**Kick-off: six-axis collaborative robot arm, 20 kg class**

Our customers palletise boxes and tend machine tools in halls where people walk up to the robot. They need a floor-standing six-axis arm that works without a fence where their risk assessment allows. We plan 1,000 arms a year.

**Work**
- Payload is 20 kg, with the load's centre up to 1647 mm from the shoulder axis. Reach is 1647 mm from that axis to the centre of the last wrist joint.
- Base and shoulder turn at 100°/s or more, elbow and wrist at 150°/s or more.
- The elbow travels at least 150° each way from straight, every other joint at least 300° each way.
- Repeatability is ±0.1 mm.

**Surroundings**
- IP67, in halls up to 35 °C.
- Nothing outside the arm may snag on a load or a sleeve.
- The arm must meet ISO 10218-1. If power fails it must hold its load, and a trapped person must be able to be freed.
- Mass is 75 kg at most, so that one small hoist can set it on its stand.

**Interfaces**
- Stand: four M12 screws evenly spaced on a 226 mm circle, and two 8 mm dowels opposite each other on a 184 mm circle, midway between screws.
- Tool: ISO 9409-1-50-4-M6, with 24 V at 0.8 A or more and signal lines for a gripper.
- Control box (a separate project): 48 V DC, 1 kW on average and 3 kW for short peaks, on three separately switched lines, with a CAN bus.

**Cost**
Parts and assembly should come to no more than €9,000 an arm, without control box and pendant. A customer's fitter should be able to replace a failed joint on site with hand tools.

Processes and suppliers are open.

**Design reasoning**

**What the shoulder has to lift**

The worst pose is the arm stretched level. The payload alone puts 20 × 9.81 × 1.647 = 323 N m on the shoulder. I estimate that the arm's own links add 257 N m, which makes 580 N m. The elbow sees about 267 N m and the first wrist joint about 30 N m. Nearly half the shoulder's load is the arm itself, so mass far out matters most.

Motors in the base with belts up the arm would lighten it, but belts cannot pass joints that turn 300° each way without a stack of concentric shafts. I put a complete drive in each joint. One size of drive for all six would be the simplest to stock. However, a shoulder-sized module at the first wrist joint weighs about 12 kg more than a small one, and 12 × 9.81 × 1.52 adds 179 N m at the shoulder. Six separate sizes would double the housing dies. I settle on three: large at J1 and J2, medium at J3, small at J4 to J6.

The centres are 720 mm for the upper arm, 800 mm for the forearm and 127 mm from J5 to J6, which gives 1647 mm. With the first two exchanged, the 11 kg at the elbow would sit 80 mm further out and add 11 × 9.81 × 0.08 = 8.6 N m at the shoulder, which would put it half a percent over what its gear can dwell at. The forearm runs beside the upper arm, so the elbow can fold to 155°.

**Torque through a hollow joint**

The cables must run inside, so each joint needs a hole through its middle. A planetary gearbox with a motor alongside would leave a bulge and add backlash. I choose hat-type strain wave gears, frameless motors on hollow shafts, and one crossed roller bearing per output to take the tilting load.

J1 and J2 get a size 40 gear at 160:1, limited to 586 N m as a cycle's mean and 841 N m at starts and stops. That leaves J2 1% in hand for dwelling at full load and full reach, and 261 N m to accelerate. The next gear, size 45, would be about 170 × 45/40 = 191 mm across, larger than the 184 mm housing. I keep size 40.

The flexspline is fixed to the housing and the circular spline to the output flange, so the true reduction is 161. Holding the load takes 580/161 = 3.6 N m from a motor rated at 6.1 N m. At its 7.5 N m peak the gear must be 70% efficient to deliver 841 N m. J3 has 281 N m rated against 267. The wrist joints have 64 N m each, enough for 20 kg held about 300 mm off the axis of J5 or J6. J1 stands upright and carries no gravity torque on a level stand.

Speed sets the ratios. At 120°/s the large motor turns at 20 × 161 = 3220 rpm and its winding makes 42 V, which still fits under 48 V. J3 and the wrist run at 180°/s.

A 17-bit encoder on the output would resolve 0.08 mm at full reach, too coarse for ±0.1 mm. With 20 bits it is 0.01 mm. A second encoder on the motor closes the drive's own loop and gives the safety monitor something to compare.

Spring-applied brakes hold when power fails. The large one is set to 4.7 N m within 10%, so at its weakest it holds 4.23 × 161 = 681 N m, against 580. A stronger brake would hurt the gear: I estimate that dropping in at full speed and load already swings J2 to 1460 N m, against a momentary limit of 1530.

**Housings and tubes**

A large housing milled from solid would start as a 20 kg block, which the cost target rules out at 2,000 a year. Pressure die casting needs cores that pull straight out, but the pocket behind the branch face is wider than its 132 mm opening. Gravity die casting in A356 round a sand core makes that shape. Walls are 6, 5.5 and 4 mm. The bores for gear, adapter plate and carrier are cut in one setting, so that the motor shaft runs true to the gear. The base and the elbow bend are cast the same way.

The straight lengths are drawn 6061-T6 tube, 152.4 × 3.175 mm and 95.25 × 2.5 mm. Stiffness decides the diameters. Under the payload the upper tube's bending lowers the tool by about 0.5 mm; the forearm's tube in its place would make that 2.7 mm. A power-fail stop doesn't make them yield: at the upper tube's bored lap, its 1460 N m over a section modulus of 42,600 mm³ gives 34 MPa, and about three times that at the edge of the dowel's hole. The forearm's lap is weaker: J3's 755 N m over 14,200 mm³ gives 53 MPa, and about 160 MPa at the hole, against a yield strength of 276 MPa. Starts and stops at 459 N m bring up to 97 MPa there, level with the alloy's fatigue strength, so that hole's life must still be worked out. Carbon tube is tempting, but the two aluminium tubes weigh only 2.9 kg together, so there is little to save for the price.

Welding would soften the tube and pull it crooked, so I bond it. Each end has a 45 mm lap on a spigot, with a land that centres it and a 6 mm dowel that clocks it. At 1460 N m the epoxy sees about 2.1 MPa, and in the forearm 2.9 MPa at 755 N m. The fittings are turned from 7075-T6, because their thin keyhole rims carry the screw heads.

**Nine seams that open with a spanner**

Bolting ears would stand out where hands go, and screws from inside would mean stripping the joint. Instead, hexagon screws stand in one face and their heads pass through keyholes in the other. A twist of 7° (10° in the wrist) seats them, and an open spanner tightens them through the seam. The large seam leaves 8.4 mm above the washers for a 10 mm open spanner, which is 6 mm thick. Its sixteen M6 screws at 9 N m should hold about 1700 N m by friction, 16% above the brake's swing. Preload and friction can scatter by more, so a slip test must confirm it. A small screw clocks the pair, and a slit acetal ring and a rubber band close the gap.

**Cables, heat and water**

Power and bus run from board to board through PTFE-lined tubes with clear bores of 19, 15 and 8.5 mm. The wires lie loose, with half a turn laid in and back out as slack. They are gripped only at the boards and the carriers, so the twist spreads out between them.

J1 to J3 have an extruded heat sink that leads the transistors' heat into the carrier and housing. Lip seals close the outputs and O-rings the fixed faces. A foam gasket, squeezed from 3 to 2 mm, seals each moulded PC-ABS cap.

At the tool end a turned flange carries the ISO face, an M8 socket and a small board that makes 24 V.

**Building and mending**

Each module is built and run in on the bench: stator, adapter plate, flexspline and roller bearing from the output side, shaft and carrier from the cap side, then the rest of the gear and the output flange, and last the brake, encoders and board. The arm goes together from the base outward, with the trunk drawn through at each seam. The tool end is plugged in before it is coupled, the joints afterwards; then the slit grips are closed round the trunk and the caps go on. In the field a whole module is swapped.

**Check against the brief**

- Payload 20 kg at 1647 mm: not shown yet. J3 carries 267 N m against 281, and J2 323 + 257 = 580 N m against 586 for dwelling, which leaves 1%. An elbow 0.8 kg too heavy would use that up. As the links' 257 N m is an estimate, the first arm must be weighed to confirm it; if J2 is over, the elbow must be lightened.
- Reach: met, 1647 mm. The tool face can get to 1685 mm, where the load must drop to 19.8 kg.
- Speed: designed for 120 and 180°/s; to be tested under full load.
- Travel: met at the elbow with 155°, and at the base and wrist with 360°. Missed at the shoulder: its joint can turn 360°, but on a floor stand the elbow meets the stand or the floor before the arm hangs straight down. I ask the buyer whether travel down to the stand or floor will do. There are no hard stops, so the controller keeps the limits and bars poses in which the links would hit each other, such as a tool turned in against the forearm.
- Repeatability: to be tested.
- IP67: to be tested, the foam cap gaskets above all.
- 35 °C: missed for rated torque without a pause. The large bridge runs about 70 K above the stator's sleeve, so it would pass 35 + 70 = 105 °C, and the drive cuts current from 90 °C and stops at 100 °C. This stays open: the large drive board needs transistors with lower losses. Holding the full load adds only about 30 K; real cycles are to be tested. The motor warms the sleeve as well, which better transistors can't prevent, so at 85 °C the controller rests the arm on its brakes, until the bridge is back at 75 °C. I ask the buyer whether such pauses suit the work.
- Nothing to snag: met for the arm's own cables, which run inside. The supply plug at the base and the gripper's lead stand outside, and that lead must be tied to the gripper. The supply cable comes with the control box, and brings a smooth rubber hood that slides over plug and socket down to the base.
- ISO 10218-1: to be tested, including contact forces, as there is no torque sensor. At 120°/s the stretched wrist moves at 3.4 m/s, enough to injure, so without a fence the controller keeps to a lower speed, and stops when a joint pushes harder than its load needs. These tests set both limits; until then the arm works only behind a fence.
- Power failure: the brakes hold the load on paper, at 681 N m against 580. The gear has only 5% in hand during the stop, so this is to be tested. In a power cut the control box feeds the drives from a battery until they have braked the arm to rest, and only then lets the brakes drop in. A broken supply line would still drop them in at speed. A trapped person is freed by opening one brake from the control box; also to be tested. Opening J2 or J3 could lower the arm on to that person, so the box also drives either joint slowly on battery power, up or down as the rescuer chooses. What controller and box do about contact, heat, stopping and rescue has no shape in the model below; it must be written and tested before the arm's release. The box's battery and the hood on its cable go beyond the interface in the brief, so that project must still agree to supply them.
- Mass: met, 64 kg.
- Stand and tool face: met, with four holes for M12 screws on 226 mm and two 8 mm dowel holes on 184 mm, midway between screws, and at the tool four M6 threads on 50 mm in the face of a 63 mm spigot.
- Tool supply: designed for 24 V at 1 A; to be tested in the closed tool end. Signal lines: met, with two inputs, two outputs and two analogue inputs in the eight-pole socket.
- 1 kW average and 3 kW peak: to be tested on a real cycle. Three lines and CAN: met, as the base socket has poles for power, control, brakes and the CAN pair.
- Joint replacement with hand tools: to be tested. The seams open with a spanner, but the arm beyond the joint must be held up meanwhile and calibrated afterwards. The trunk is a wear part where a joint often uses its whole range, and is changed through the caps and seams.
- €9,000: not costed; quotes for parts and assembly must settle it. Three module sizes, castings, stock tube and shared boards serve it.

design.py (build123d, millimetres) builds the pieces and their assembly, and ends with product, the parts list, where each made piece names the folder of its shop programs. Its other words: bodies: what moves as one, the first standing still; joins: how the copies of a body hold; joints: a tree, each at 0 in the pose drawn; couples: gears, screws, belts and cables; cables: drawn only; order: each copy with the way it comes from, and how far; show: about six seconds of the product at work; stands: false if it is held, hung or bolted down; mounted: what a wall, door or bench holds; yearly: how many are made in a year; spec: the ratings, loads, sizes and flows of such a product; drives: what moves each axis; tools: tool points with their payload; unit: two parts of one bought reducer or screw. Part 1 of 3:

FILE: design.py
"""A six-axis collaborative arm: 20 kg payload, 1647 mm reach, 64 kg.

Six joint modules in three sizes. A module's pieces share one frame: z runs from the output to the cap,
x along the side branch, and the origin lies where the two cross.
"""

import functools
import math
from collections import defaultdict

from build123d import *


# ---------------------------------------------------------------- the arm
SHOULDER_HEIGHT, UPPER_ARM, FOREARM, TOOL_REACH = 182, 720, 800, 106
SWING, LEAN, ELBOW, PITCH, YAW, ROLL = 45, 43.5, 89, -1, 91, 0
LIMITS = (360, 360, 155, 360, 360, 360)  # to each side of the upright arm; the controller keeps them, and keeps the links off each other
FOREARM_OFFSET = 72  # from the elbow's seam to the forearm's axis
UPPER_TUBE_D, UPPER_TUBE_WALL, UPPER_LAP_D = 152.4, 3.175, 147.5  # 6 in drawn tube; its wall and the bore of its laps
FOREARM_TUBE_D, FOREARM_TUBE_WALL, FOREARM_LAP_D = 95.25, 2.5, 91  # 3 3/4 in drawn tube; its wall and the bore of its laps
LAP, LAP_LAND, BOND, SPIGOT_WALL = 45, 4, 0.15, 4  # lap of a tube on its spigot, the land at its root that centres the tube, and the epoxy's thickness
PIN_D, PIN_LENGTH, PIN_CLEARANCE = 6, 10, 6.1  # the dowel that clocks a tube: pressed into the spigot, free in the tube
FITTING_WEB, NECK_ROUND = 6.5, 1.5  # metal behind a fitting's groove, and the radius in the groove's corners
FOOT_COLLAR, FOOT_FLARE = 8, 20
HEAD_COLLAR, HEAD_FLARE = 5, 3
WRIST_COLLAR, WRIST_FLARE = 5, 5
BEND_END, BEND_END_R, BEND_STEP, BEND_NECK, BEND_WALL, BEND_FULLNESS = 79, 51, 3, 2, 5.5, 2.5

BASE_RING_R, BASE_RING_H, BASE_FLOOR, BASE_WALL, BASE_DRAFT = 100, 21, 8, 9, 1.5
LOBE_REACH, LOBE_WIDTH, LOBE_H, LOBE_CORNER = 130, 60, 23, 24
BOLT_CIRCLE_R, BOLT_D, BOLT_SEAT_D, BOLT_SEAT_DEPTH = 113, 13.5, 25, 2  # four M12
BASE_DOWEL_R, BASE_DOWEL_D, BASE_DOWEL_DEPTH = 92, 8, 10  # two H7 holes
PAD_ANGLE, PAD_FACE, PAD_WIDTH, PAD_TOP = 135, 103, 52, 68
SOCKET_HEIGHT, SOCKET_BORE, SOCKET_PITCH, SOCKET_FLANGE, SOCKET_NOSE_D, SOCKET_LENGTH = 41, 28, 32, 40, 35, 30
EARTH_R, EARTH_BOSS_D, EARTH_TOP, EARTH_SCREW, LUG_T, LUG_REACH, LUG_BARREL_D = 28, 14, 16, 8, 1, 17, 5.6  # earth point on the base's floor

# ISO 9409-1-50-4-M6 tool face
TOOL_SPIGOT_D, TOOL_SPIGOT_H, TOOL_RECESS_D, TOOL_RECESS_H, TOOL_CIRCLE_R, TOOL_THREAD, TOOL_PIN_D, TOOL_HOLE_DEPTH = 63, 6, 31.5, 6, 25, 6, 6, 8
TOOL_BODY_R, TOOL_NOSE_R, TOOL_BODY_H = 45, 47, 14
TOOL_RING_NECK, TOOL_RING_T, TOOL_RING_BORE_R, TOOL_RING_PILOT = 1.5, 7.5, 29.5, 2
TOOL_ROOM_R, TOOL_ROOM_DEPTH, TOOL_SCREW_R = 32, 14.5, 41
TOOL_BOARD_R, TOOL_BOARD_POST_R, TOOL_BOARD_LIFT = 30.5, 24, 3
TOOL_SOCKET_ANGLE, TOOL_SOCKET_DROP, TOOL_SOCKET_THREAD, TOOL_SOCKET_FLAT = 180, 15.5, 11, 43  # the thread's 10 core passes the socket's 9 x 3 plug

# ---------------------------------------------------------------- the joint modules: large, medium, small
MODULES = dict(
    name=("Large", "Medium", "Small"),
    # housing
    r=(92, 77, 50),
    mouth=(95, 84, 59),  # origin to the output seam
    branch=(112, 100, 59),  # origin to the branch seam
    gap=(12, 12, 9),  # width of a seam
    waist=(1.2, 1, 0.7),  # the branch narrows by this toward the barrel
    blend=(10, 12, 7),
    crease=(0, 0, 0.5),  # the wrist's barrels stand out by this between the output seam and an arched line
    rim=(76, 65, 45),  # height of the slanted rim on the axis
    wall=(6, 5.5, 4),
    web=(13, 10, 7),
    sleeve=(9, 9, 6.5),  # wall round the stator
    rib=(5, 5, 3.5), ribs=(8, 8, 6), boss_r=(24, 21, 13), window=(24, 18, 14), window_top=(36, 32, 22),  # branch face
    # cap
    top=(114, 98, 74), cap_wall=(3, 3, 2.4), skirt=(2.5, 2.5, 2), cap_edge=(5, 5, 4), cap_screws=(6, 6, 3),
    post_r=(79, 65, 40), post=(70, 65, 10), pocket=(9.5, 9.5, 7.5),
    # keyhole coupling
    flange_r=(88, 73.5, 47.5), flange_t=(8, 7, 5), hub_r=(70, 60, 37.5), neck_r=(70, 60, 35.5), land_r=(66, 54, 33), land_t=(19, 16, 12),
    stud=(6, 5, 4), stud_length=(20, 16, 12), studs=(16, 16, 12), stud_r=(80, 66.5, 42), entry=(12.2, 9.8, 8.5), slot=(6.4, 5.3, 4.3), twist=(7, 7, 10),
    grub=(3, 3, 2), grub_length=(6, 6, 4), o_bore=(138, 114, 70), o_cord=(2, 2, 1.5), cover_t=(1.5, 1.5, 1.2),
    stud_torque=(9, 5.5, 2.8),  # N m, at which a coupling holds 1700, 1000 and 300 N m by friction
    # hat-type strain wave gear with its crossed roller bearing
    gear=(40, 32, 20), ratio=(160, 120, 100), gear_r=(85, 71, 45), spline_r=(67.5, 55, 35), spline_w=(17, 14, 8.5),
    race_r=(71, 58.5, 37), race_w=(30, 24.5, 17.5), brim=(4, 3.5, 3), flex_r=(51, 41, 25.5), flex_t=(1, 0.8, 0.6), wave_w=(19, 16, 10),
    bolt=(6, 5, 3), outer_r=(79, 66, 42), outer_length=(55, 45, 30), inner_r=(61, 50, 31), inner_length=(45, 35, 25),
    seal_w=(12, 12, 8), register=(3, 3, 2.5), plate_t=(9, 8, 4), floor=(4, 4, 3), gear_dowel=(22, 22, 14),
    track_press=(0.05, 0.045, 0.035),  # on the radius, of the output seal's sleeve on its turned seat
    # frameless motor, its shaft and bearings
    stator_r=(57.5, 50, 30), stator_w=(46, 35, 24), stack=(34, 28, 16), rotor_r=(37, 34, 18.5), air=(0.6, 0.5, 0.5), setback=(4, 4, 4), poles=(20, 16, 14),
    bearing=("6808", "6807", "6805"), shaft_bore=(27, 22, 14), nose_d=(35, 30, 20), nose_flats=(32, 27, 18), lip_d=(38, 32, 22),
    brake_d=(38, 33, 23), brake_flats=(35, 30, 20), tail_d=(33, 28, 18), snout_d=(30, 25, 17), nose_seal_od=(40, 35, 25), nose_seal_w=(7, 7, 4),
    # carrier, brake, encoders and board
    headroom=(1, 1, 1), spigot=(3, 3, 4), carrier_t=(7, 7, 6), screw=(4, 4, 3), carrier_screw=(16, 16, 12),
    brake_r=(47, 41, 29), brake_w=(22, 20, 15), brake_screw=(25, 25, 16), brake_grip=(17, 15.5, 11.5),
    tube_stock=(25.4, 20.637, 12.7), tube_bore=(20, 16, 9.5), tube_bearing=("6805", "6804", "6801"),
    ring_r=(32, 32, 19.5), head_in=(23, 23, 14), head_r=(42, 42, 27), head_screw=(2.5, 2.5, 2), head_screw_length=(12, 12, 8),
    pillar_r=(53, 53, 40), pillar=(30, 30, 22), spacer=(18, 18, 12), spacer_stud=(8, 8, 6), bridge_t=(6, 6, 4), bridge_dowel=(40, 40, 32),
    board_r=(60, 60, 44), board_flat=(48, 48, 30), board_hole=(8, 8, 5.5), cap_screw=(10, 10, 8),
    # leads and the sockets in which they end
    power_d=(4, 4, 2.2), bus_d=(3.5, 3.5, 2.5), motor_d=(4, 3.6, 1.8), thin_d=(2, 2, 1.5), pole=(6.35, 6.35, 3.5), terminal_pitch=(14, 14, 3.5), entry_h=(9, 9, 3),
    bus_back=(4, 3.5, 2.4), bus_side=(21, 21, 10), brake_side=(26, 26, 11), encoder_side=(7, 7, 6), bus_out=(33, 33, 21.5),
    g_flexspline=(400, 250, 85), g_spline=(720, 420, 105), g_wave=(760, 420, 110), g_outer=(1480, 880, 250), g_inner=(1400, 820, 220),
    g_stator=(1600, 970, 270), g_rotor=(540, 500, 60), g_brake=(780, 540, 170), g_disc=(90, 65, 20), g_seal=(95, 80, 30),
    # motor: N m rated and peak, crest amperes at the peak; at top speed the windings make 42, 41 and 39 V between phases. Brake: N m and watts
    motor=((6.1, 7.5, 70), (3.2, 5, 53), (0.85, 1.5, 14)), holding=(4.7, 3, 0.8), coil=(14, 12, 8),
    # joint: the gear's limits in N m, for a cycle's mean and for starts and stops, which the motor reaches at 60 to 76% efficiency; degrees a second.
    # With 20 kg level at 1647 mm, J2 carries 580, 1% under the mean that a cycle may have, J3 267 and J4 30; what is left to the peak speeds the arm up.
    # Each brake is run in and set on its spring ring to within 10%. At the least it then holds 680, 325 and 73 at the joint, and with the gear's friction 1.5 times that load or more.
    # At the most, dropping in at full speed and load on a gear of 60% efficiency, the first swing reaches 1460, 755 and 135: the gears' momentary limits are 1530, 892 and 191.
    rated=(586, 281, 64), peak=(841, 459, 107), speed=(120, 180, 180),
)
RIM_SLANT, TOP_SLANT, CAP_DRAFT = 16, 3.5, 3
CREASE_ARCH, CREASE_HEIGHT = 62, 30  # the arch's radius, and its crown's height over the output seam
FOAM, FOAM_FITTED, GASKET, GASKET_FITTED = 3, 2, 1, 0.8  # a cap's gasket and the base socket's, free and squeezed
REBATE = 1  # the seam's cover ring rests on a step this long at each side
PLAY, PILOT, GLUE, FLAT_PLAY = 0.02, 0.06, 0.04, 0.1  # on the radius: a ground part in its seat, a machined pilot, a bonded seat, a driving flat
GRIP, SLIP, SEAL_PRESS = 0.005, 0.012, 0.15  # on the radius: a bearing's press on the ground shaft (k5), its bonded seats in aluminium, and a seal's press in its bore
CENTRING, PLATE_SPIGOT, PLATE_SPIGOT_WALL = 0.02, 3.5, 3  # on the radius, the press that leaves adapter plate and carrier no play; the plate's spigot in the stator's bore
TRACK_T = 0.5  # the steel sleeve on which an output seal runs
DOWEL_FIT, DOWEL_PLAY, DOWEL_ENTRY = 0.03, 0.2, 2.5  # on the diameter: under it to press and over it to locate; play where it only clocks; its depth in the roller bearing
LEAD_IN, CAST_ROUND = 0.5, 3
THREAD_PAD, THREAD_PAD_H, THREAD_PAD_ARC = 1, 6, 32  # a pad inside the wrist's barrel: its thickness, its height and the degrees that it spans
EDGE_BREAK = 0.5  # on the edges of base and tool flange that a hand meets
OUTER_BOLTS, INNER_BOLTS, SHAFT_SEAL_W, DISC_T, AIR_GAP, BOARD_T = 12, 16, 7, 3, 0.5, 1.6
WASHER_T, WASHER_FITTED, WASHER_FREE, WAVES = 0.4, 1.5, 3, 3  # the wave washer that preloads the motor's bearings
GROMMET_LIP, GROMMET_TAIL, GROMMET_PRESS, LINER_T = 1, 2, 0.2, 1.2  # rubber round the trunk: a grip's lip, tail and oversize, and the strip in the branch's window
CABLE_LINER_T, CABLE_LINER_FLARE, CABLE_LINER_PRESS = 0.5, 2, 0.09  # the cable tube's PTFE liner, and its press on the diameter
NOTCH_ROUND, SENSOR_D = 3.5, 1.2  # the corners of the carrier's notches, the winding sensor's lead
PILLARS, NOTCHES, CARRIER_SCREWS, BRAKE_SCREWS, HEAD_SCREWS = (60, 180, 300), (0, 120, 240), (75, 165, 255, 345), (30, 150, 270), (90, 270)
GEAR_DOWELS, BRIDGE_DOWELS, HEAD_SEAT, STATOR_KEY = (180,), (49, 191), 1, 2
TRUNK_WAY, MOTOR_WAY, ENCODER_WAY = NOTCHES
POWER_OUT_WAY, BUS_OUT_WAY, POWER_OUT, LUG_DEPTH = 300, 200, 18, 13  # where the trunk's loops end on a board
PLUG_H = 2.2  # a signal lead's height above the board, at its plug
# The heat sink under a large board's transistors
SINK_WIDTH, SINK_LEG, SINK_SHELF, SINK_RELIEF, SINK_ROUND, SINK_SCREW, SINK_SCREWS = 46, 12, 4, 3.5, 0.5, 55, (MOTOR_WAY - 9, MOTOR_WAY + 9)
SINK_GUSSET = (10.5, 7.5)  # along the shelf and down the leg
GAP_PAD_START, GAP_PAD_LENGTH, GAP_PAD, GAP_PAD_FITTED = 18, 16, 1.5, 1.15

BEARINGS = {"6801": (12, 21, 5), "6804": (20, 32, 7), "6805": (25, 37, 7), "6807": (35, 47, 7), "6808": (40, 52, 7)}
PITCHES = {2: 0.4, 2.5: 0.45, 3: 0.5, 4: 0.7, 5: 0.8, 6: 1, 11: 1}
CLEARANCE = {2: 2.4, 2.5: 2.9, 3: 3.4, 4: 4.5, 5: 5.5, 6: 6.6}
COUNTERBORE = {3: 6, 4: 8, 5: 9.5, 6: 11}
CAP_HEADS = {2: (3.8, 1.5), 2.5: (4.5, 2), 3: (5.5, 2.5), 4: (7, 3), 5: (8.5, 4), 6: (10, 5)}  # across, key
BUTTON_HEADS = {3: (5.7, 1.65, 2), 4: (7.6, 2.2, 2.5)}  # across, high, key
BONDED_SEALS, BONDED_SEAL_T = {3: (3.05, 5.7), 4: (4.1, 7.2)}, 1  # bore, across
HEX_HEADS = {4: (7, 2.8), 5: (8, 3.5), 6: (10, 4)}  # across flats, high
CAPTIVE_WASHERS = {4: (8, 0.8), 5: (9, 1), 6: (11, 1.6)}  # ISO 10673 type S: across, thick
STANDOFF_FLATS, STANDOFF_STUD, COUNTERSINK, SUNK_HEAD = {3: 5, 4: 7}, 6, 7, 6.72


def spaced(count, start=0):
    return tuple(start + k * 360 / count for k in range(count))


def polar(r, angle):
    return r * math.cos(math.radians(angle)), r * math.sin(math.radians(angle))


class Size:
    """One column of MODULES, and the levels along the axis that follow from it."""

    def __init__(s, column):
        vars(s).update({key: row[column] for key, row in MODULES.items()})
        s.bearing_d, s.bearing_od, s.bearing_w = BEARINGS[s.bearing]
        s.tube_d, s.tube_od, s.tube_w = BEARINGS[s.tube_bearing]
        s.lip, s.pilot_r = s.flange_t - REBATE, s.flange_r - PILOT
        s.seat = s.branch - s.lip
        s.o_r, s.o_wide, s.o_deep = (s.o_bore + s.o_cord) / 2, round(1.32 * s.o_cord, 1), 0.75 * s.o_cord
        s.sleeve_r, s.room_r, s.carrier_r = s.stator_r + s.sleeve, s.r - s.wall, s.r - s.wall - 1.5
        s.way_r = (s.sleeve_r + s.room_r) / 2
        s.lead_slot = 2 * s.pole + s.motor_d + 2
        s.stud_engaged = s.stud_length - s.flange_t - CAPTIVE_WASHERS[s.stud][1]
        s.stud_angles = spaced(s.studs, 180 / s.studs - s.twist / 2)
        s.outer_angles, s.inner_angles = spaced(OUTER_BOLTS, 180 / OUTER_BOLTS), spaced(INNER_BOLTS, 180 / INNER_BOLTS)
        s.post_angles = spaced(s.cap_screws, 180 / s.cap_screws)
        s.own_posts = s.post_r != s.pillar_r  # the small cap stands on the board's standoffs
        s.cooled = s.name != "Small"  # the large and the medium module share read heads, board and heat sink
        s.z_end = -s.mouth - REBATE
        s.z_back = -s.mouth - s.gap + REBATE
        s.z_face = s.z_back - s.flange_t
        s.z_spline = s.z_end + s.seal_w - s.register - 0.5
        s.z_race = s.z_spline + s.spline_w
        s.z_plate = s.z_race + s.race_w + s.brim
        s.z_shoulder = s.z_plate + s.plate_t
        s.z_bearing = s.z_shoulder - s.bearing_w
        s.z_seal = s.z_bearing - 1 - SHAFT_SEAL_W
        s.z_stator = s.z_shoulder + s.setback
        s.z_rotor = s.z_stator + (s.stator_w - s.stack) / 2
        s.z_ledge, s.ledge_r = s.z_stator + s.stator_w, s.stator_r - 1.5
        s.z_rear = s.z_ledge + s.headroom
        s.z_sleeve = s.z_rear + s.spigot
        s.z_carrier = s.z_sleeve + s.carrier_t
        s.z_bridge = s.z_carrier + s.pillar
        s.z_head = s.z_bridge + HEAD_SEAT - DISC_T
        s.z_ring = s.z_head - AIR_GAP - DISC_T
        s.z_deck = s.z_bridge + s.bridge_t
        s.z_tube_ring = s.z_deck + DISC_T + AIR_GAP
        s.z_tube_bearing = s.z_deck + DISC_T - s.tube_w
        s.z_board = s.z_bridge + DISC_T + s.spacer
        s.z_post = (s.z_carrier if s.own_posts else s.z_board + BOARD_T) + s.post
        s.z_tube = s.z_face + 2
        s.z_wave = s.z_spline + 1
        s.z_floor = s.z_wave - 2
        s.z_nose_seal = s.z_floor - s.nose_seal_w
        s.z_snout = s.z_nose_seal + 1
        s.z_track = s.z_spline + s.register - 0.8
        s.z_inner_heads = s.z_race + 2 * s.bolt + 1 - s.inner_length
        s.brake_screw_r, s.head_screw_r, s.carrier_screw_r = s.brake_r - s.screw - 1, s.head_r - 3.5, s.stator_r + s.sleeve / 2 - 0.25
        s.rim_plane = Plane((0, 0, s.rim), x_dir=(math.cos(math.radians(RIM_SLANT)), 0, math.sin(math.radians(RIM_SLANT))),
                            z_dir=(-math.sin(math.radians(RIM_SLANT)), 0, math.cos(math.radians(RIM_SLANT))))
        s.seat_plane = Plane((s.seat, 0, 0), x_dir=(0, 1, 0), z_dir=(1, 0, 0))


LARGE, MEDIUM, SMALL = [Size(column) for column in range(3)]
BASE_SEAT = SHOULDER_HEIGHT + LARGE.z_face
BEND_AXIS = -(FOREARM_OFFSET + MEDIUM.z_face + MEDIUM.mouth + MEDIUM.gap / 2)  # below the bend's seat
BEND_SEAT = Plane((0, 0, 0), x_dir=(0, 1, 0), z_dir=(0, 0, 1))
TOOL_FACE = -(TOOL_REACH + SMALL.z_face)  # below the tool ring's seat
TOOL_FLOOR = -TOOL_RING_T - TOOL_ROOM_DEPTH
TOOL_RING_SCREWS = [angle for angle in spaced(SMALL.studs, SMALL.stud_angles[0] + 180 / SMALL.studs) if angle % 180 < 165]  # between the coupling's, clear of the socket
TOOL_BOARD_SCREWS, TOOL_HOLES = (90, 270), spaced(4, 45)
SINK_BOARD = LARGE.z_board - LARGE.z_carrier
SINK_HEIGHT = SINK_BOARD - 2
UP = (Align.CENTER, Align.CENTER, Align.MIN)
DOWN = (Align.CENTER, Align.CENTER, Align.MAX)


def fitting_shoulder(s, collar, flare):
    """From a tube fitting's face to where its tube begins."""
    return s.lip + s.gap + collar + flare


# each fitting: its coupling, its tube, its collar, and the side of its dowel
FOOT = (LARGE, UPPER_TUBE_D, UPPER_LAP_D, FOOT_COLLAR, FOOT_FLARE, -1)
HEAD = (MEDIUM, UPPER_TUBE_D, UPPER_LAP_D, HEAD_COLLAR, HEAD_FLARE, 1)
WRIST = (SMALL, FOREARM_TUBE_D, FOREARM_LAP_D, WRIST_COLLAR, WRIST_FLARE, -1)
UPPER_TUBE_START = LARGE.seat + fitting_shoulder(LARGE, FOOT_COLLAR, FOOT_FLARE)
UPPER_TUBE_LENGTH = UPPER_ARM - UPPER_TUBE_START - MEDIUM.seat - fitting_shoulder(MEDIUM, HEAD_COLLAR, HEAD_FLARE)
FOREARM_TUBE_START = BEND_END + BEND_STEP
FOREARM_TUBE_LENGTH = FOREARM - FOREARM_TUBE_START - SMALL.seat - fitting_shoulder(SMALL, WRIST_COLLAR, WRIST_FLARE)


# ---------------------------------------------------------------- features that many pieces share
def chamfered(corners):
    """The points of a half section; a corner (r, z, c) is chamfered by c."""
    points = []
    for k, (r, z, *size) in enumerate(corners):
        if not size:
            points.append((r, z))
            continue
        for other in (corners[k - 1], corners[(k + 1) % len(corners)]):
            share = size[0] / math.dist((r, z), other[:2])
            points.append((r + (other[0] - r) * share, z + (other[1] - z) * share))
    return points


def section(corners, rounded=(), radius=CAST_ROUND):
    """A half section about z, to revolve; the corners named in rounded get a radius."""
    with BuildSketch(Plane.XZ) as sketch:
        with BuildLine():
            Polyline(chamfered(corners), close=True)
        make_face()
        if rounded:
            fillet([v for v in sketch.vertices() if any(math.dist((v.X, v.Y), p) < 1e-6 for p in rounded)], radius)
    return sketch.sketch


def annulus(inner, outer, low, high):
    return section([(inner, low), (outer, low), (outer, high), (inner, high)])


def holes(r, angles, d, start, end, plane=Plane.XY):
    """A circle of holes along the plane's z."""
    with Locations([plane * Pos(*polar(r, angle), min(start, end)) for angle in angles]):
        Cylinder(d / 2, abs(end - start), align=UP, mode=Mode.SUBTRACT)


def broken_mouths(r, angles, d, face, way=-1, plane=Plane.XY):
    """Breaks the edges of a circle of holes that run from a face down (way -1) or up (1)."""
    with Locations([plane * Pos(*polar(r, angle), face) * Rot(90 - 90 * way, 0, 0) for angle in angles]):
        Cone(d / 2 + EDGE_BREAK, d / 2, EDGE_BREAK, align=UP, mode=Mode.SUBTRACT)


def tap_depth(d, engaged):
    return engaged + 1.5 * PITCHES[d] + 0.1


def blind_threads(r, angles, d, face, engaged, plane=Plane.XY):
    """Tapped holes down from a face, with the drill's run-out below the thread."""
    holes(r, angles, d, face, face - tap_depth(d, engaged), plane)
    holes(r, angles, d - PITCHES[d], face, face - tap_depth(d, engaged) - 1.5 * PITCHES[d] - 0.1, plane)


def o_ring_groove(s, face, way):
    revolve(annulus(s.o_r - s.o_wide / 2, s.o_r + s.o_wide / 2, face, face + way * s.o_deep), Axis.Z, mode=Mode.SUBTRACT)


def keyholes(s, face):
    """A flange's keyholes, the notch for the position screw and the O-ring's groove."""
    with BuildSketch(Plane.XY.offset(face)) as slots:
        for angle in s.stud_angles:
            with Locations(polar(s.stud_r, angle + s.twist)):
                Circle(s.entry / 2)
            SlotArc(Edge.make_circle(s.stud_r, start_angle=angle, end_angle=angle + s.twist), s.slot)
        with Locations((s.flange_r, 0)):
            SlotOverall(2 * notch_depth(s), s.grub + 0.2)
    extrude(slots.sketch, s.flange_t, mode=Mode.SUBTRACT)
    o_ring_groove(s, face, 1)


def notch_depth(s):
    return s.flange_r - (s.r - s.grub_length) + 1


def coupling_seat(s, plane):
    """The recess that takes a flange, the threads of the standing screws and that of the position screw."""
    r = s.flange_r
    revolve(plane * section([(0, 0), (r, 0), (r, s.lip - LEAD_IN), (r + LEAD_IN, s.lip), (0, s.lip)]), Axis(plane.origin, plane.z_dir), mode=Mode.SUBTRACT)
    blind_threads(s.stud_r, s.stud_angles, s.stud, 0, s.stud_engaged, plane)
    with Locations(plane * Pos(s.r - 2, 0, s.lip / 2) * Rot(0, 90, 0)):
        Cylinder(s.grub / 2, 6, mode=Mode.SUBTRACT)


def wire_flats(s, low, high):
    """Three flats on a disc, past which the leads rise."""
    with Locations([Rot(0, 0, angle) * Pos(s.board_flat, 0, low) for angle in NOTCHES]):
        Box(s.r, 2 * s.r, high - low, align=(Align.MIN, Align.CENTER, Align.MIN), mode=Mode.SUBTRACT)


# ---------------------------------------------------------------- housing and cap
def crease_collar(s):
    with BuildPart() as collar:
        Cylinder(s.r + s.crease, 4 * s.r, rotation=(0, 0, 180))
        with BuildSketch(Plane.XZ):
            with Locations((0, CREASE_HEIGHT - s.mouth - CREASE_ARCH)):
                Circle(CREASE_ARCH)
                Rectangle(2 * CREASE_ARCH, 2 * s.r, align=(Align.CENTER, Align.MAX))
        extrude(amount=2 * s.r, both=True, mode=Mode.INTERSECT)
        chamfer([e for e in collar.edges() if e.geom_type not in (GeomType.CIRCLE, GeomType.LINE)], 2 * s.crease)
    return collar.part


@functools.cache
def housing_skin(s, past=0):
    """Barrel and blended branch, each end longer by past."""
    with BuildPart() as skin:
        Cylinder(s.r, 4 * s.r, rotation=(0, 0, 180))
        with Locations(Plane.YZ):
            Cone(s.r - s.waist, s.r + s.waist * past / s.branch, s.branch + past, align=UP, rotation=(0, 0, 90))
        fillet([e for e in skin.edges() if e.geom_type not in (GeomType.CIRCLE, GeomType.LINE)], s.blend)
        if s.crease:
            add(crease_collar(s))
        split(bisect_by=Plane.XY.offset(s.z_end - past), keep=Keep.TOP)
        split(bisect_by=s.rim_plane.offset(past), keep=Keep.BOTTOM)
    return skin.part


def barrel_room(s, stock=0):
    """Half section of the gear's and the stator's bores and of the room round the sleeve, less machining stock."""
    gear_r, stator_r = s.gear_r + PLAY - stock, s.stator_r + PILOT - stock
    floor = [(s.sleeve_r, s.z_shoulder + s.web), (s.room_r, s.z_shoulder + s.web)]
    mouth = [(gear_r, s.z_end - s.r)] if stock else [(gear_r + LEAD_IN, s.z_end), (gear_r, s.z_end + LEAD_IN)]
    lead_in = () if stock else (LEAD_IN,)
    sleeve = [(stator_r, s.z_shoulder - stock, *lead_in), (stator_r, s.z_ledge - stock), (s.ledge_r - stock, s.z_ledge - stock), (s.ledge_r - stock, s.z_sleeve + stock, *lead_in)]
    return section([(0, mouth[0][1]), *mouth, (gear_r, s.z_shoulder - stock), *sleeve, (s.sleeve_r, s.z_sleeve + stock), *floor,
                    (s.room_r, 2 * s.r), (0, 2 * s.r)], floor)


def window(s, x, inset=0):
    """The outline of the wire window in the barrel's wall."""
    with BuildSketch(Plane.YZ.offset(x)) as outline:
        with Locations((0, (s.window_top - s.window / 2) / 2)):
            RectangleRounded(s.window - 2 * inset, s.window_top + s.window / 2 - 2 * inset, s.window / 3 - inset)
    return outline.sketch


@functools.cache
def branch_room(s):
    """The ribbed pockets behind the branch face, and the wire window."""
    wide, back = s.room_r - s.waist, s.seat - s.land_t
    blunt = round(math.sqrt(s.r**2 - (wide - 6) ** 2))
    with BuildPart() as room:
        revolve(Plane.YZ * section([(0, blunt), (wide, blunt), (wide, back), (s.land_r, back), (s.land_r, s.branch + s.r), (0, s.branch + s.r)],
                                   [(wide, back), (s.land_r, back)]), Axis.X)
        Cylinder(s.r, 4 * s.r, rotation=(0, 0, 180), mode=Mode.SUBTRACT)
        with BuildSketch(Plane.YZ) as ribs:
            with PolarLocations(s.r / 2, s.ribs, 90 + 180 / s.ribs):
                Rectangle(s.r, s.rib)
            Circle(s.boss_r + s.rib)
            Circle(s.boss_r, mode=Mode.SUBTRACT)
        extrude(ribs.sketch, s.seat - 1.5, mode=Mode.SUBTRACT)
        extrude(window(s, s.way_r), s.seat - s.way_r)
    return room.solids().sort_by(SortBy.VOLUME)[-1]


def lead_slot(s, mode=Mode.SUBTRACT):
    """The slot through web and sleeve along which the stator's key and its bent leads slide in."""
    start, end = s.ledge_r - 6, s.way_r + s.motor_d / 2 + 1
    with BuildSketch(Plane.XY.offset(s.z_shoulder - 3)) as slot:
        with Locations(Rot(0, 0, MOTOR_WAY) * Pos((start + end) / 2, 0)):
            RectangleRounded(end - start, s.lead_slot, 2)
    extrude(slot.sketch, s.z_sleeve - s.z_shoulder + 6, mode=mode)


def thread_pad(s):
    """Thickens the barrel's wall behind the branch's topmost thread, so that the hole stays blind and the housing tight."""
    face, root, low, high = s.room_r - THREAD_PAD, s.room_r + THREAD_PAD, s.stud_r - THREAD_PAD_H / 2, s.stud_r + THREAD_PAD_H / 2
    outline = section([(face, low), (root, low - 2 * THREAD_PAD), (root, high + 2 * THREAD_PAD), (face, high)])
    revolve(Rot(0, 0, -THREAD_PAD_ARC / 2) * outline, Axis.Z, THREAD_PAD_ARC)


def make_housing(s):
    with BuildPart() as housing:
        add(housing_skin(s))
        revolve(barrel_room(s), Axis.Z, mode=Mode.SUBTRACT)
        if s is SMALL:
            thread_pad(s)
        add(branch_room(s), mode=Mode.SUBTRACT)
        lead_slot(s)
        revolve(annulus(s.flange_r, s.r + s.blend, s.z_end, -s.mouth), Axis.Z, mode=Mode.SUBTRACT)
        coupling_seat(s, s.seat_plane)
        holes(s.outer_r, s.outer_angles, s.bolt, s.z_shoulder, s.z_shoulder + s.web + 2)
        holes(s.outer_r, GEAR_DOWELS, s.screw - DOWEL_FIT, s.z_shoulder, s.z_shoulder + s.web + 2)
        blind_threads(s.carrier_screw_r, CARRIER_SCREWS, s.screw, s.z_sleeve, s.carrier_screw - s.carrier_t)
    return housing.part


def slanted_cone(s, r, level, draft, low, high):
    """A cone about z that has radius r at that level, between two planes."""
    slope = math.tan(math.radians(draft))
    with BuildPart() as cone:
        Cone(r + level * slope, r - (2 * s.r - level) * slope, 2 * s.r, align=UP)
        split(bisect_by=low, keep=Keep.TOP)
        split(bisect_by=high, keep=Keep.BOTTOM)
    return cone.part


def cap_solid(s, inset):
    """The cap's outside (inset 0) or its inside (inset one wall): crown, and the bead that laps over the housing's rim."""
    top = Plane(Pos(0, 0, s.top) * Rot(0, -TOP_SLANT, 0)).offset(-inset)
    edge = s.rim_plane.offset(-s.skirt - bool(inset))
    with BuildPart() as cap:
        add(slanted_cone(s, s.r - 2 - inset, s.rim, CAP_DRAFT, edge, top))
        fillet(cap.faces().sort_by(Axis.Z)[-1].edges(), s.cap_edge - inset * 0.8)
        bead_r = s.r + 0.9 + (0 if inset else 2)
        add(slanted_cone(s, bead_r, s.rim, 0.6, edge, s.rim_plane.offset(FOAM_FITTED + s.cap_wall - inset)))
    return cap.part


def screw_pockets(s, grow):
    """The scallops at the cap's edge in which its screws sit, or (grown by one wall) the bosses under them."""
    with BuildPart() as pockets:
        with BuildSketch(Plane.XY.offset(s.z_post + s.cap_wall - grow)) as floors:
            with PolarLocations(s.post_r + 10, s.cap_screws, s.post_angles[0]):
                SlotCenterToCenter(20, s.pocket + 2 * grow)
        extrude(floors.sketch, s.top + 8 - s.z_post, taper=-2)
    return pockets.part


@functools.cache
def cap_room(s):
    with BuildPart() as room:
        add(cap_solid(s, s.cap_wall))
        add(screw_pockets(s, s.cap_wall), mode=Mode.SUBTRACT)
        fillet(room.edges(Select.NEW), s.cap_wall / 2)  # where the bosses meet crown and wall
    return room.part


def make_cap(s):
    with BuildPart() as cap:
        add(cap_solid(s, 0))
        add(screw_pockets(s, 0), mode=Mode.SUBTRACT)
        add(cap_room(s), mode=Mode.SUBTRACT)
        holes(s.post_r, s.post_angles, CLEARANCE[s.screw], s.z_post, s.z_post + s.cap_wall)
    return cap.part


def gasket_radii(s):
    """Half axes of the gasket's outer and inner ellipse."""
    return [(r / math.cos(math.radians(RIM_SLANT)), r) for r in (s.r, s.room_r)]


def make_gasket(s):  # closed-cell foam with an adhesive back, stuck into the cap
    outer, inner = gasket_radii(s)
    with BuildPart() as gasket:
        with BuildSketch():
            Ellipse(*outer)
            Ellipse(*inner, mode=Mode.SUBTRACT)
        extrude(amount=FOAM)
    return gasket.part


# ---------------------------------------------------------------- seams
COVER_SLIT, COVER_DRAFT, SEAM_PLAY, BAND_STRETCH = 1.5, 0.7, 0.25, 0.4
BAND_LIP, BAND_LIP_PRESS, BAND_LIP_TIP = 1.2, 0.3, 0.3  # a lip's length, how much of that is pressed back, and its tip's width


def cover_section(s):
    r, low, high = s.flange_r + 0.2, SEAM_PLAY, s.gap - SEAM_PLAY
    lean = (high - low) * math.tan(math.radians(COVER_DRAFT))
    return [(r, low), (r + s.cover_t, low), (r + s.cover_t - lean, high), (r + lean, high)]


def make_cover_ring(s):  # slit, to spring over the screw heads
    with BuildPart() as ring:
        revolve(section(cover_section(s)), Axis.Z)
        with BuildSketch():
            with Locations((-s.flange_r, 0)):
                Rectangle(10, COVER_SLIT)
        extrude(amount=s.gap, taper=-COVER_DRAFT, mode=Mode.SUBTRACT)
    return ring.part


def band_section(s):  # moulded 3% smaller and stretched on; drawn at its fitted size
    """A greased lip at each edge bears on the seam's shoulder, and keeps water and grit from the screws and the output seal."""
    r, root, tip = s.flange_r + 0.2 + s.cover_t - BAND_STRETCH, BAND_LIP - BAND_LIP_PRESS, s.r - BAND_LIP_TIP
    edge = [(r, root), (tip - 2 * BAND_LIP_TIP, root), (tip - BAND_LIP_TIP, -BAND_LIP_PRESS), (tip, -BAND_LIP_PRESS), (s.r + 0.4, root)]
    return edge + [(x, s.gap - z) for x, z in reversed(edge)]


def make_band(s):
    with BuildPart() as band:
        revolve(section(band_section(s)), Axis.Z)
    return band.part


# ---------------------------------------------------------------- base, tubes, bend and tool end
PAD_PLANE = Plane((*polar(PAD_FACE, PAD_ANGLE), SOCKET_HEIGHT), x_dir=(*polar(1, PAD_ANGLE + 90), 0), z_dir=(*polar(1, PAD_ANGLE), 0))
SOCKET_SCREW_R, SOCKET_SCREWS, SOCKET_SCREW, SOCKET_FLANGE_T, SOCKET_TAIL = SOCKET_PITCH / math.sqrt(2), spaced(4, 45), 10, 3, 14
BASE_DOWELS, SOCKET_HOLE_DEPTH = (45, 225), 35
SOCKET_PLANE = PAD_PLANE.offset(GASKET_FITTED)
EARTH = Rot(0, 0, PAD_ANGLE) * Pos(EARTH_R, 0, EARTH_TOP)


def base_skin(stock=0):
    """The base's outside, with stock under its foot, on its lip and on the connector's pad."""
    s, slope = LARGE, math.tan(math.radians(BASE_DRAFT))
    top = BASE_SEAT + s.lip
    root = (s.r + (top - BASE_RING_H) * slope, BASE_RING_H)
    with BuildPart() as base:
        revolve(section([(0, -stock), (BASE_RING_R + stock * slope, -stock), (BASE_RING_R - BASE_RING_H * slope, BASE_RING_H, EDGE_BREAK), root,
                         (s.r - stock * slope, top + stock), (0, top + stock)], [root]), Axis.Z)
        with BuildSketch(Plane.XY.offset(-stock)) as lobes:
            for turn in (0, 90):
                RectangleRounded(2 * (LOBE_REACH + stock * slope), LOBE_WIDTH + 2 * stock * slope, LOBE_CORNER + stock * slope, rotation=turn)
        extrude(lobes.sketch, LOBE_H + stock, taper=BASE_DRAFT)
        with BuildSketch(Plane.XY.offset(-stock)) as pad:
            with Locations(polar(PAD_FACE / 2, PAD_ANGLE)):
                RectangleRounded(PAD_FACE + 8, PAD_WIDTH + 2 * stock * slope, 5, rotation=PAD_ANGLE)
        extrude(pad.sketch, PAD_TOP + stock, taper=BASE_DRAFT)
    return base.part


def base_room():
    s = LARGE
    corners = [(s.r - BASE_WALL, BASE_FLOOR), (s.r - BASE_WALL, BASE_SEAT - s.land_t), (s.land_r, BASE_SEAT - s.land_t)]
    return section([(0, BASE_FLOOR), *corners, (s.land_r, BASE_SEAT + 40), (0, BASE_SEAT + 40)], corners, 6)


def earth_boss(stock=0):
    with BuildPart() as boss:
        with Locations(EARTH * Pos(0, 0, stock)):
            Cylinder(EARTH_BOSS_D / 2, EARTH_TOP + stock - BASE_FLOOR + 1, align=DOWN)
    return boss.part


def make_base():
    with BuildPart() as base:
        add(base_skin())
        split(bisect_by=Plane.XY, keep=Keep.TOP)
        with Locations(PAD_PLANE):
            Box(PAD_WIDTH + 4, 2 * SOCKET_HEIGHT + 2, 10, align=UP, mode=Mode.SUBTRACT)
        foot, pad = (base.faces().sort_by_distance(plane.origin)[0] for plane in (Plane.XY, PAD_PLANE))
        chamfer(foot.edges() + [edge for edge in pad.edges() if edge not in foot.edges()], EDGE_BREAK)
        revolve(base_room(), Axis.Z, mode=Mode.SUBTRACT)
        add(earth_boss())
        blind_threads(EARTH_R, [PAD_ANGLE], 4, EARTH_TOP, EARTH_SCREW - LUG_T)
        holes(0, [0], SOCKET_BORE, 0, -SOCKET_HOLE_DEPTH, PAD_PLANE)
        blind_threads(SOCKET_SCREW_R, SOCKET_SCREWS, 4, 0, SOCKET_SCREW - SOCKET_FLANGE_T, PAD_PLANE)
        coupling_seat(LARGE, Plane.XY.offset(BASE_SEAT))
        holes(BOLT_CIRCLE_R, spaced(4), BOLT_D, 0, LOBE_H)
        holes(BOLT_CIRCLE_R, spaced(4), BOLT_SEAT_D, LOBE_H - BOLT_SEAT_DEPTH, LOBE_H)
        holes(BASE_DOWEL_R, BASE_DOWELS, BASE_DOWEL_D, 0, BASE_DOWEL_DEPTH)
        broken_mouths(BOLT_CIRCLE_R, spaced(4), BOLT_SEAT_D, LOBE_H)
        broken_mouths(BOLT_CIRCLE_R, spaced(4), BOLT_D, LOBE_H - BOLT_SEAT_DEPTH)
        broken_mouths(BOLT_CIRCLE_R, spaced(4), BOLT_D, 0, 1)
        broken_mouths(BASE_DOWEL_R, BASE_DOWELS, BASE_DOWEL_D, 0, 1)
    return base.part


def fitting_groove(s):
    """From and to, and its root: the groove in which the coupling's screw heads stand."""
    return s.flange_t, s.lip + s.gap - REBATE, s.neck_r


def spigot_outline(lap_d, shoulder):
    """From its shoulder to its tip: the land that centres a tube, the ramp up to it, and the bonded length."""
    land, spigot = lap_d / 2 - PILOT, lap_d / 2 - BOND
    return [(land, shoulder), (land, shoulder + LAP_LAND), (spigot, shoulder + LAP_LAND + 1), (spigot, shoulder + LAP, 1)]


def fitting_section(s, tube_d, lap_d, collar, flare, *_):
    """A keyhole rim, the groove for the screw heads, the collar that shows, and the spigot in the tube."""
    shoulder, (low, high, neck) = fitting_shoulder(s, collar, flare), fitting_groove(s)
    bore, room, knee = s.o_r - 6, lap_d / 2 - BOND - SPIGOT_WALL, max(high + FITTING_WEB, shoulder - 5)
    return [(bore, 0, LEAD_IN), (s.pilot_r, 0, LEAD_IN), (s.pilot_r, low), (neck, low), (neck, high), (s.flange_r, high),
            (s.flange_r, s.lip + s.gap), (s.r, s.lip + s.gap), (s.r, s.lip + s.gap + collar), (tube_d / 2, shoulder), *spigot_outline(lap_d, shoulder),
            (room, shoulder + LAP, LEAD_IN), (room, knee + (room - bore) / 4), (bore, knee)]


def pin_hole(level, r, d):
    """The radial dowel hole through a tube or its spigot."""
    with Locations(Pos(r, 0, level) * Rot(0, 90, 0)):
        Cylinder(d / 2, 30, mode=Mode.SUBTRACT)


def make_fitting(s, tube_d, lap_d, collar, flare, side):
    low, high, neck = fitting_groove(s)
    with BuildPart() as fitting:
        revolve(section(fitting_section(s, tube_d, lap_d, collar, flare), [(neck, low), (neck, high)], NECK_ROUND), Axis.Z)
        keyholes(s, 0)
        pin_hole(fitting_shoulder(s, collar, flare) + LAP / 2, side * tube_d / 2, PIN_D - DOWEL_FIT)
    return fitting.part


def make_tube(d, wall, lap_d, length):
    with BuildPart() as tube:
        revolve(section(tube_section(d, wall, lap_d, length)), Axis.Z)
        for level in (LAP / 2, length - LAP / 2):
            pin_hole(level, -d / 2, PIN_CLEARANCE)
    return tube.part


def tube_section(d, wall, lap_d, length):
    """Each end is bored true for its spigot."""
    lap = [(d / 2 - wall, LAP + 3), (lap_d / 2, LAP + 1), (lap_d / 2, 0, LEAD_IN), (d / 2, 0)]
    return lap + [(r, length - z, *more) for r, z, *more in reversed(lap)]


def bend_body(inset):
    """A quarter turn, lofted through circles that fan about the inner corner, from the elbow's size to the forearm's."""
    near = (BEND_END - MEDIUM.r, -BEND_AXIS - BEND_NECK - BEND_END_R)
    far = (BEND_END + MEDIUM.r, -BEND_AXIS - BEND_NECK + BEND_END_R)
    circles = []
    for angle in range(0, 91, 15):
        across, down = polar(1, angle)
        inner = near[0] * across**2 + near[1] * down**2
        outer = (abs(across / far[0]) ** BEND_FULLNESS + (down / far[1]) ** BEND_FULLNESS) ** (-1 / BEND_FULLNESS)
        middle = (inner + outer) / 2
        plane = Plane((BEND_END - middle * across, 0, -BEND_NECK - middle * down), x_dir=(across, 0, down), z_dir=(down, 0, -across))
        circles.append(Wire.make_circle((outer - inner) / 2 - inset, plane))
    return Solid.make_loft(circles)


BEND_SPIGOT = Plane((BEND_END, 0, BEND_AXIS), x_dir=(0, 1, 0), z_dir=(1, 0, 0))
BEND_SPIGOT_R = FOREARM_LAP_D / 2 - BOND
BEND_BORE_R = BEND_SPIGOT_R - BEND_WALL


def bend_skin(stock=0):
    end, rough = BEND_STEP + LAP + stock, BEND_SPIGOT_R + stock
    spigot = [(FOREARM_TUBE_D / 2 - 0.1, BEND_STEP + stock), (rough, BEND_STEP + stock), (rough, end)] if stock else spigot_outline(FOREARM_LAP_D, BEND_STEP)
    with BuildPart() as bend:
        add(bend_body(0))
        with Locations((0, 0, -BEND_NECK)):
            Cylinder(MEDIUM.r, BEND_NECK + MEDIUM.lip + stock, align=UP)
        revolve(BEND_SPIGOT * section([(0, 0), (BEND_END_R, 0), (FOREARM_TUBE_D / 2, BEND_STEP), *spigot, (0, end)]), Axis(BEND_SPIGOT.origin, BEND_SPIGOT.z_dir))
    return bend.part


def bend_room():
    with BuildPart() as room:
        add(bend_body(BEND_WALL))
        split(bisect_by=Plane.XY.offset(-MEDIUM.land_t), keep=Keep.BOTTOM)
        split(bisect_by=BEND_SPIGOT.offset(-8), keep=Keep.BOTTOM)
        with Locations((0, 0, -MEDIUM.land_t - 4)):
            Cylinder(MEDIUM.land_r, 70, align=UP)
        with Locations(BEND_SPIGOT.offset(-14)):
            Cylinder(BEND_BORE_R, LAP + 60, align=UP)
    return room.part


def make_bend():
    with BuildPart() as bend:
        add(bend_skin())
        add(bend_room(), mode=Mode.SUBTRACT)
        coupling_seat(MEDIUM, BEND_SEAT)
        with Locations(BEND_SPIGOT * Pos(-BEND_SPIGOT_R, 0, BEND_STEP + LAP / 2) * Rot(0, 90, 0)):
            Cylinder((PIN_D - DOWEL_FIT) / 2, 20, mode=Mode.SUBTRACT)
    return bend.part


def tool_ring_section():
    s, lip_r, pilot_r, low = SMALL, SMALL.flange_r, TOOL_ROOM_R - PILOT, -TOOL_RING_T - TOOL_RING_PILOT
    return [(TOOL_RING_BORE_R, low, LEAD_IN), (pilot_r, low, LEAD_IN), (pilot_r, -TOOL_RING_T), (TOOL_BODY_R + 0.5, -TOOL_RING_T), (s.r, -TOOL_RING_NECK),
            (s.r, s.lip), (lip_r, s.lip, LEAD_IN), (lip_r, 0), (TOOL_RING_BORE_R, 0, LEAD_IN)]


def make_tool_ring():
    s = SMALL
    with BuildPart() as ring:
        revolve(section(tool_ring_section()), Axis.Z)
        holes(s.stud_r, s.stud_angles, s.stud, 0, -TOOL_RING_T)
        o_ring_groove(s, -TOOL_RING_T, 1)
        with Locations([polar(TOOL_SCREW_R, angle) for angle in TOOL_RING_SCREWS]):
            Cone(CLEARANCE[3] / 2, COUNTERSINK / 2, (COUNTERSINK - CLEARANCE[3]) / 2, align=DOWN, mode=Mode.SUBTRACT)
        holes(TOOL_SCREW_R, TOOL_RING_SCREWS, CLEARANCE[3], 0, -TOOL_RING_T)
        with Locations(Pos(s.r - 2, 0, s.lip / 2) * Rot(0, 90, 0)):
            Cylinder(s.grub / 2, 6, mode=Mode.SUBTRACT)
    return ring.part


def tool_flange_section():
    step, waist = TOOL_FACE + TOOL_SPIGOT_H, -TOOL_RING_T - TOOL_BODY_H
    return [(0, TOOL_FACE + TOOL_RECESS_H), (TOOL_RECESS_D / 2, TOOL_FACE + TOOL_RECESS_H), (TOOL_RECESS_D / 2, TOOL_FACE, LEAD_IN),
            (TOOL_SPIGOT_D / 2, TOOL_FACE, LEAD_IN), (TOOL_SPIGOT_D / 2, step), (TOOL_NOSE_R, step, 1), (TOOL_NOSE_R, waist - 2), (TOOL_BODY_R, waist),
            (TOOL_BODY_R, -TOOL_RING_T, 0.3), (TOOL_ROOM_R, -TOOL_RING_T, LEAD_IN), (TOOL_ROOM_R, TOOL_FLOOR), (0, TOOL_FLOOR)]


TOOL_FACE_PLANE = Plane((0, 0, TOOL_FACE), x_dir=(*polar(1, TOOL_SOCKET_ANGLE), 0), z_dir=(0, 0, -1))
TOOL_SOCKET_PLANE = Plane((*polar(TOOL_SOCKET_FLAT, TOOL_SOCKET_ANGLE), -TOOL_SOCKET_DROP), x_dir=(*polar(1, TOOL_SOCKET_ANGLE + 90), 0),
                          z_dir=(*polar(1, TOOL_SOCKET_ANGLE), 0))
TOOL_SOCKET_SEAT_D, TOOL_SOCKET_SHANK, TOOL_RING_SCREW, TOOL_BOARD_SCREW = 14, 7, 12, 10

def make_tool_flange():
    with BuildPart() as flange:
        revolve(section(tool_flange_section()), Axis.Z)
        blind_threads(TOOL_CIRCLE_R, TOOL_HOLES, TOOL_THREAD, 0, TOOL_HOLE_DEPTH - 1.6, TOOL_FACE_PLANE)
        holes(TOOL_CIRCLE_R, [0], TOOL_PIN_D, 0, -TOOL_HOLE_DEPTH, TOOL_FACE_PLANE)
        broken_mouths(TOOL_CIRCLE_R, TOOL_HOLES, TOOL_THREAD, 0, plane=TOOL_FACE_PLANE)
        broken_mouths(TOOL_CIRCLE_R, [0], TOOL_PIN_D, 0, plane=TOOL_FACE_PLANE)
        blind_threads(TOOL_SCREW_R, TOOL_RING_SCREWS, 3, -TOOL_RING_T, TOOL_RING_SCREW + (COUNTERSINK - SUNK_HEAD) / 2 - TOOL_RING_T)
        blind_threads(TOOL_BOARD_POST_R, TOOL_BOARD_SCREWS, 2.5, TOOL_FLOOR, TOOL_BOARD_SCREW - BOARD_T - TOOL_BOARD_LIFT)
        holes(0, [0], TOOL_SOCKET_SEAT_D, 0, 5, TOOL_SOCKET_PLANE)
        holes(0, [0], TOOL_SOCKET_THREAD, 0, -tap_depth(TOOL_SOCKET_THREAD, TOOL_SOCKET_SHANK), TOOL_SOCKET_PLANE)
        holes(0, [0], TOOL_SOCKET_THREAD - PITCHES[TOOL_SOCKET_THREAD], 0, TOOL_ROOM_R - TOOL_SOCKET_FLAT - 2, TOOL_SOCKET_PLANE)
    return flange.part


def make_base_socket():
    """Square-flanged M35 hybrid receptacle: 48 V, return and earth; the CAN pair, the control line and the brake line."""
    nose, bore = SOCKET_NOSE_D / 2, SOCKET_BORE / 2 - 0.2
    with BuildPart() as socket:
        with BuildSketch():
            RectangleRounded(SOCKET_FLANGE, SOCKET_FLANGE, 4)
        extrude(amount=SOCKET_FLANGE_T)
        revolve(section([(0, -SOCKET_TAIL), (bore, -SOCKET_TAIL, 1), (bore, 1), (nose - 1.5, 1), (nose - 1.5, 14), (nose, 14), (nose, SOCKET_LENGTH, 1),
                         (nose - 3, SOCKET_LENGTH), (nose - 3, 16), (0, 16)]), Axis.Z)
        for angles, pin_r in (((30, 90, 150), 1.8), ((210, 250, 290, 330), 0.75)):
            with Locations([(*polar(8, angle), 16) for angle in angles]):
                Cylinder(pin_r, 9, align=UP)
        holes(SOCKET_SCREW_R, SOCKET_SCREWS, CLEARANCE[4], 0, SOCKET_FLANGE_T)
    return socket.part


def make_socket_gasket():
    with BuildPart() as gasket:
        with BuildSketch():
            RectangleRounded(SOCKET_FLANGE, SOCKET_FLANGE, 4)
            Circle(SOCKET_BORE / 2, mode=Mode.SUBTRACT)
        extrude(amount=GASKET)
        holes(SOCKET_SCREW_R, SOCKET_SCREWS, CLEARANCE[4], 0, GASKET)
    return gasket.part


def make_earth_lug():
    """M4 ring terminal, crimped on the earth lead."""
    with BuildPart() as lug:
        with BuildSketch():
            Circle(4.5)
            Rectangle(9, 4, align=(Align.MIN, Align.CENTER))
            Circle(2.15, mode=Mode.SUBTRACT)
        extrude(amount=LUG_T)
        with BuildSketch(Plane.YZ.offset(LUG_REACH)):
            with Locations((0, LUG_BARREL_D / 2)):
                Circle(LUG_BARREL_D / 2)
        extrude(amount=8 - LUG_REACH)
    return lug.part


def make_tool_socket():
    """M8 x 1 eight-pole panel socket on an M11 x 1 shank, with its knurled cap."""
    tail, collar = TOOL_SOCKET_THREAD / 2, TOOL_SOCKET_SEAT_D / 2 - 0.5
    with BuildPart() as socket:
        revolve(section([(0, -TOOL_SOCKET_SHANK), (tail, -TOOL_SOCKET_SHANK, 0.5), (tail, 0), (collar, 0), (collar, 2), (4, 2), (4, 3.5), (5.5, 3.5), (5.5, 9, 0.8), (0, 9)]), Axis.Z)
    return socket.part


# ---------------------------------------------------------------- the made pieces inside a module
def flange_section(s):
    """The hub carries the output seal's sleeve. The wrist's is necked beside the screw heads, for the spanner's jaws."""
    pilot, pocket, hub_top = s.spline_r + PLAY, s.flex_r + 1.5, s.z_spline + s.register
    seal, tube = s.nose_seal_od / 2, s.tube_d / 2 + GLUE
    hub = s.hub_r - TRACK_T + s.track_press
    return [(s.tube_bore / 2, s.z_face, 1), (s.pilot_r, s.z_face, LEAD_IN), (s.pilot_r, s.z_back), (s.neck_r, s.z_back), (s.neck_r, s.z_end), (hub, s.z_end), (hub, hub_top, 0.8),
            (pilot, hub_top, LEAD_IN), (pilot, s.z_spline), (pocket, s.z_spline), (pocket, s.z_floor), (seal, s.z_floor, LEAD_IN), (seal, s.z_nose_seal),
            (tube, s.z_nose_seal, LEAD_IN), (tube, s.z_tube), (s.tube_bore / 2, s.z_tube)]


def flange_recess(s):
    """Radii and levels of the ring that is milled out between the hub and the gear's screws."""
    return s.nose_seal_od / 2 + 3, s.flex_r, s.z_face, s.z_floor - s.floor


def make_flange(s):
    with BuildPart() as flange:
        revolve(section(flange_section(s)), Axis.Z)
        revolve(annulus(*flange_recess(s)), Axis.Z, mode=Mode.SUBTRACT)
        keyholes(s, s.z_face)
        holes(s.inner_r, s.inner_angles, CLEARANCE[s.bolt], s.z_face, s.z_spline)
        holes(s.inner_r, s.inner_angles, COUNTERBORE[s.bolt], s.z_face, s.z_inner_heads)
    return flange.part


def plate_section(s):
    """Its spigot and its bearing's seat are turned in one chucking; the housing's bores for spigot, carrier and gear are cut in one setting."""
    spigot, top = s.stator_r + PILOT + CENTRING, s.z_shoulder + PLATE_SPIGOT
    seat, seal, nose, front, rim = s.bearing_od / 2 + SLIP, s.bearing_od / 2 - 1, s.bearing_od / 2 + 3, s.z_seal - 1.5, s.gear_r + PLAY - PILOT
    return [(s.lip_d / 2 + 2, front), (nose, front, LEAD_IN), (nose, s.z_plate), (rim, s.z_plate, LEAD_IN), (rim, s.z_shoulder, LEAD_IN),
            (spigot, s.z_shoulder), (spigot, top, LEAD_IN), (spigot - PLATE_SPIGOT_WALL, top, 0.3), (spigot - PLATE_SPIGOT_WALL, s.z_shoulder),
            (seat, s.z_shoulder, LEAD_IN), (seat, s.z_bearing), (seal, s.z_bearing, 0.3), (seal, s.z_seal), (s.lip_d / 2 + 2, s.z_seal)]


def make_adapter_plate(s):
    with BuildPart() as plate:
        revolve(section(plate_section(s)), Axis.Z)
        holes(s.outer_r, s.outer_angles, CLEARANCE[s.bolt], s.z_plate, s.z_shoulder)
        holes(s.outer_r, GEAR_DOWELS, s.screw + DOWEL_PLAY, s.z_plate, s.z_shoulder)
        o_ring_groove(s, s.z_plate, 1)
    return plate.part


def shaft_section(s):
    """From the front: nose seal, wave generator, seal, bearing, collar, rotor, bearing, brake, encoder ring. The bore is cut from the solid, true to the journals."""
    bore, journal, core, end = s.shaft_bore / 2, s.bearing_d / 2 + GRIP, s.bearing_d / 2 + 1.5, s.z_ring + DISC_T
    snout, nose, lip, brake, tail = s.snout_d / 2, s.nose_d / 2 - PLAY, s.lip_d / 2, s.brake_d / 2 - GLUE, s.tail_d / 2 - GLUE
    return [(bore, s.z_snout, 0.3), (snout, s.z_snout, LEAD_IN), (snout, s.z_wave),
            (nose, s.z_wave, LEAD_IN), (nose, s.z_wave + s.wave_w), (lip, s.z_wave + s.wave_w, LEAD_IN), (lip, s.z_bearing),
            (journal, s.z_bearing, 0.3), (journal, s.z_shoulder), (core, s.z_shoulder), (core, s.z_shoulder + 2), (core + 1.3, s.z_shoulder + 2),
            (core + 1.3, s.z_rotor), (core, s.z_rotor), (core, s.z_rear, 0.3), (journal, s.z_rear), (journal, s.z_rear + s.bearing_w + 0.5, 0.3),
            (brake, s.z_rear + s.bearing_w + 0.5), (brake, s.z_ring, 0.3), (tail, s.z_ring), (tail, end, 0.3), (bore, end, 0.3)]


def shaft_flats(s):
    """Across, from and to: the pairs of flats that drive the wave generator and the brake's hub."""
    return [(s.nose_flats - 2 * FLAT_PLAY, s.z_wave, s.z_wave + s.wave_w), (s.brake_flats - 2 * FLAT_PLAY, s.z_carrier + 2, s.z_ring)]


def make_motor_shaft(s):
    with BuildPart() as shaft:
        revolve(section(shaft_section(s)), Axis.Z)
        for across, low, high in shaft_flats(s):
            with Locations([(side * (across / 2 + 5), 0, low) for side in (-1, 1)]):
                Box(10, s.bearing_d, high - low, align=UP, mode=Mode.SUBTRACT)
    return shaft.part


def carrier_section(s):
    seat, pilot, shoulder = s.bearing_od / 2 + SLIP, s.ledge_r + CENTRING, s.z_rear + s.bearing_w + WASHER_FITTED
    return [(seat, s.z_rear, LEAD_IN), (pilot, s.z_rear, LEAD_IN), (pilot, s.z_sleeve), (s.carrier_r, s.z_sleeve, 0.3), (s.carrier_r, s.z_carrier, 0.3),
            (seat - 3, s.z_carrier, 0.3), (seat - 3, shoulder), (seat, shoulder)]


def carrier_notches(s):
    """Direction, and from and to across it: the notches at which the trunk and the motor's leads pass the carrier."""
    half = s.pole + s.motor_d / 2 + 2.5
    return [(TRUNK_WAY, -half, half), (MOTOR_WAY, -half, half)]


def make_carrier(s):
    with BuildPart() as carrier:
        revolve(section(carrier_section(s)), Axis.Z)
        with BuildSketch(Plane.XY.offset(s.z_sleeve)) as notches:
            for angle, left, right in carrier_notches(s):
                with Locations(Rot(0, 0, angle) * Pos(s.sleeve_r + 20, (left + right) / 2)):
                    RectangleRounded(40, right - left, NOTCH_ROUND)
        extrude(notches.sketch, s.carrier_t, mode=Mode.SUBTRACT)
        holes(s.carrier_screw_r, CARRIER_SCREWS, CLEARANCE[s.screw], s.z_sleeve, s.z_carrier)
        holes(s.brake_screw_r, BRAKE_SCREWS, s.screw, s.z_rear, s.z_carrier)
        holes(s.pillar_r, PILLARS + SINK_SCREWS * s.cooled, s.screw, s.z_rear, s.z_carrier)
        holes(s.pillar_r, BRIDGE_DOWELS, s.screw - DOWEL_FIT, s.z_rear, s.z_carrier)
        if s.own_posts:
            holes(s.post_r, s.post_angles, s.screw, s.z_sleeve, s.z_carrier)
    return carrier.part
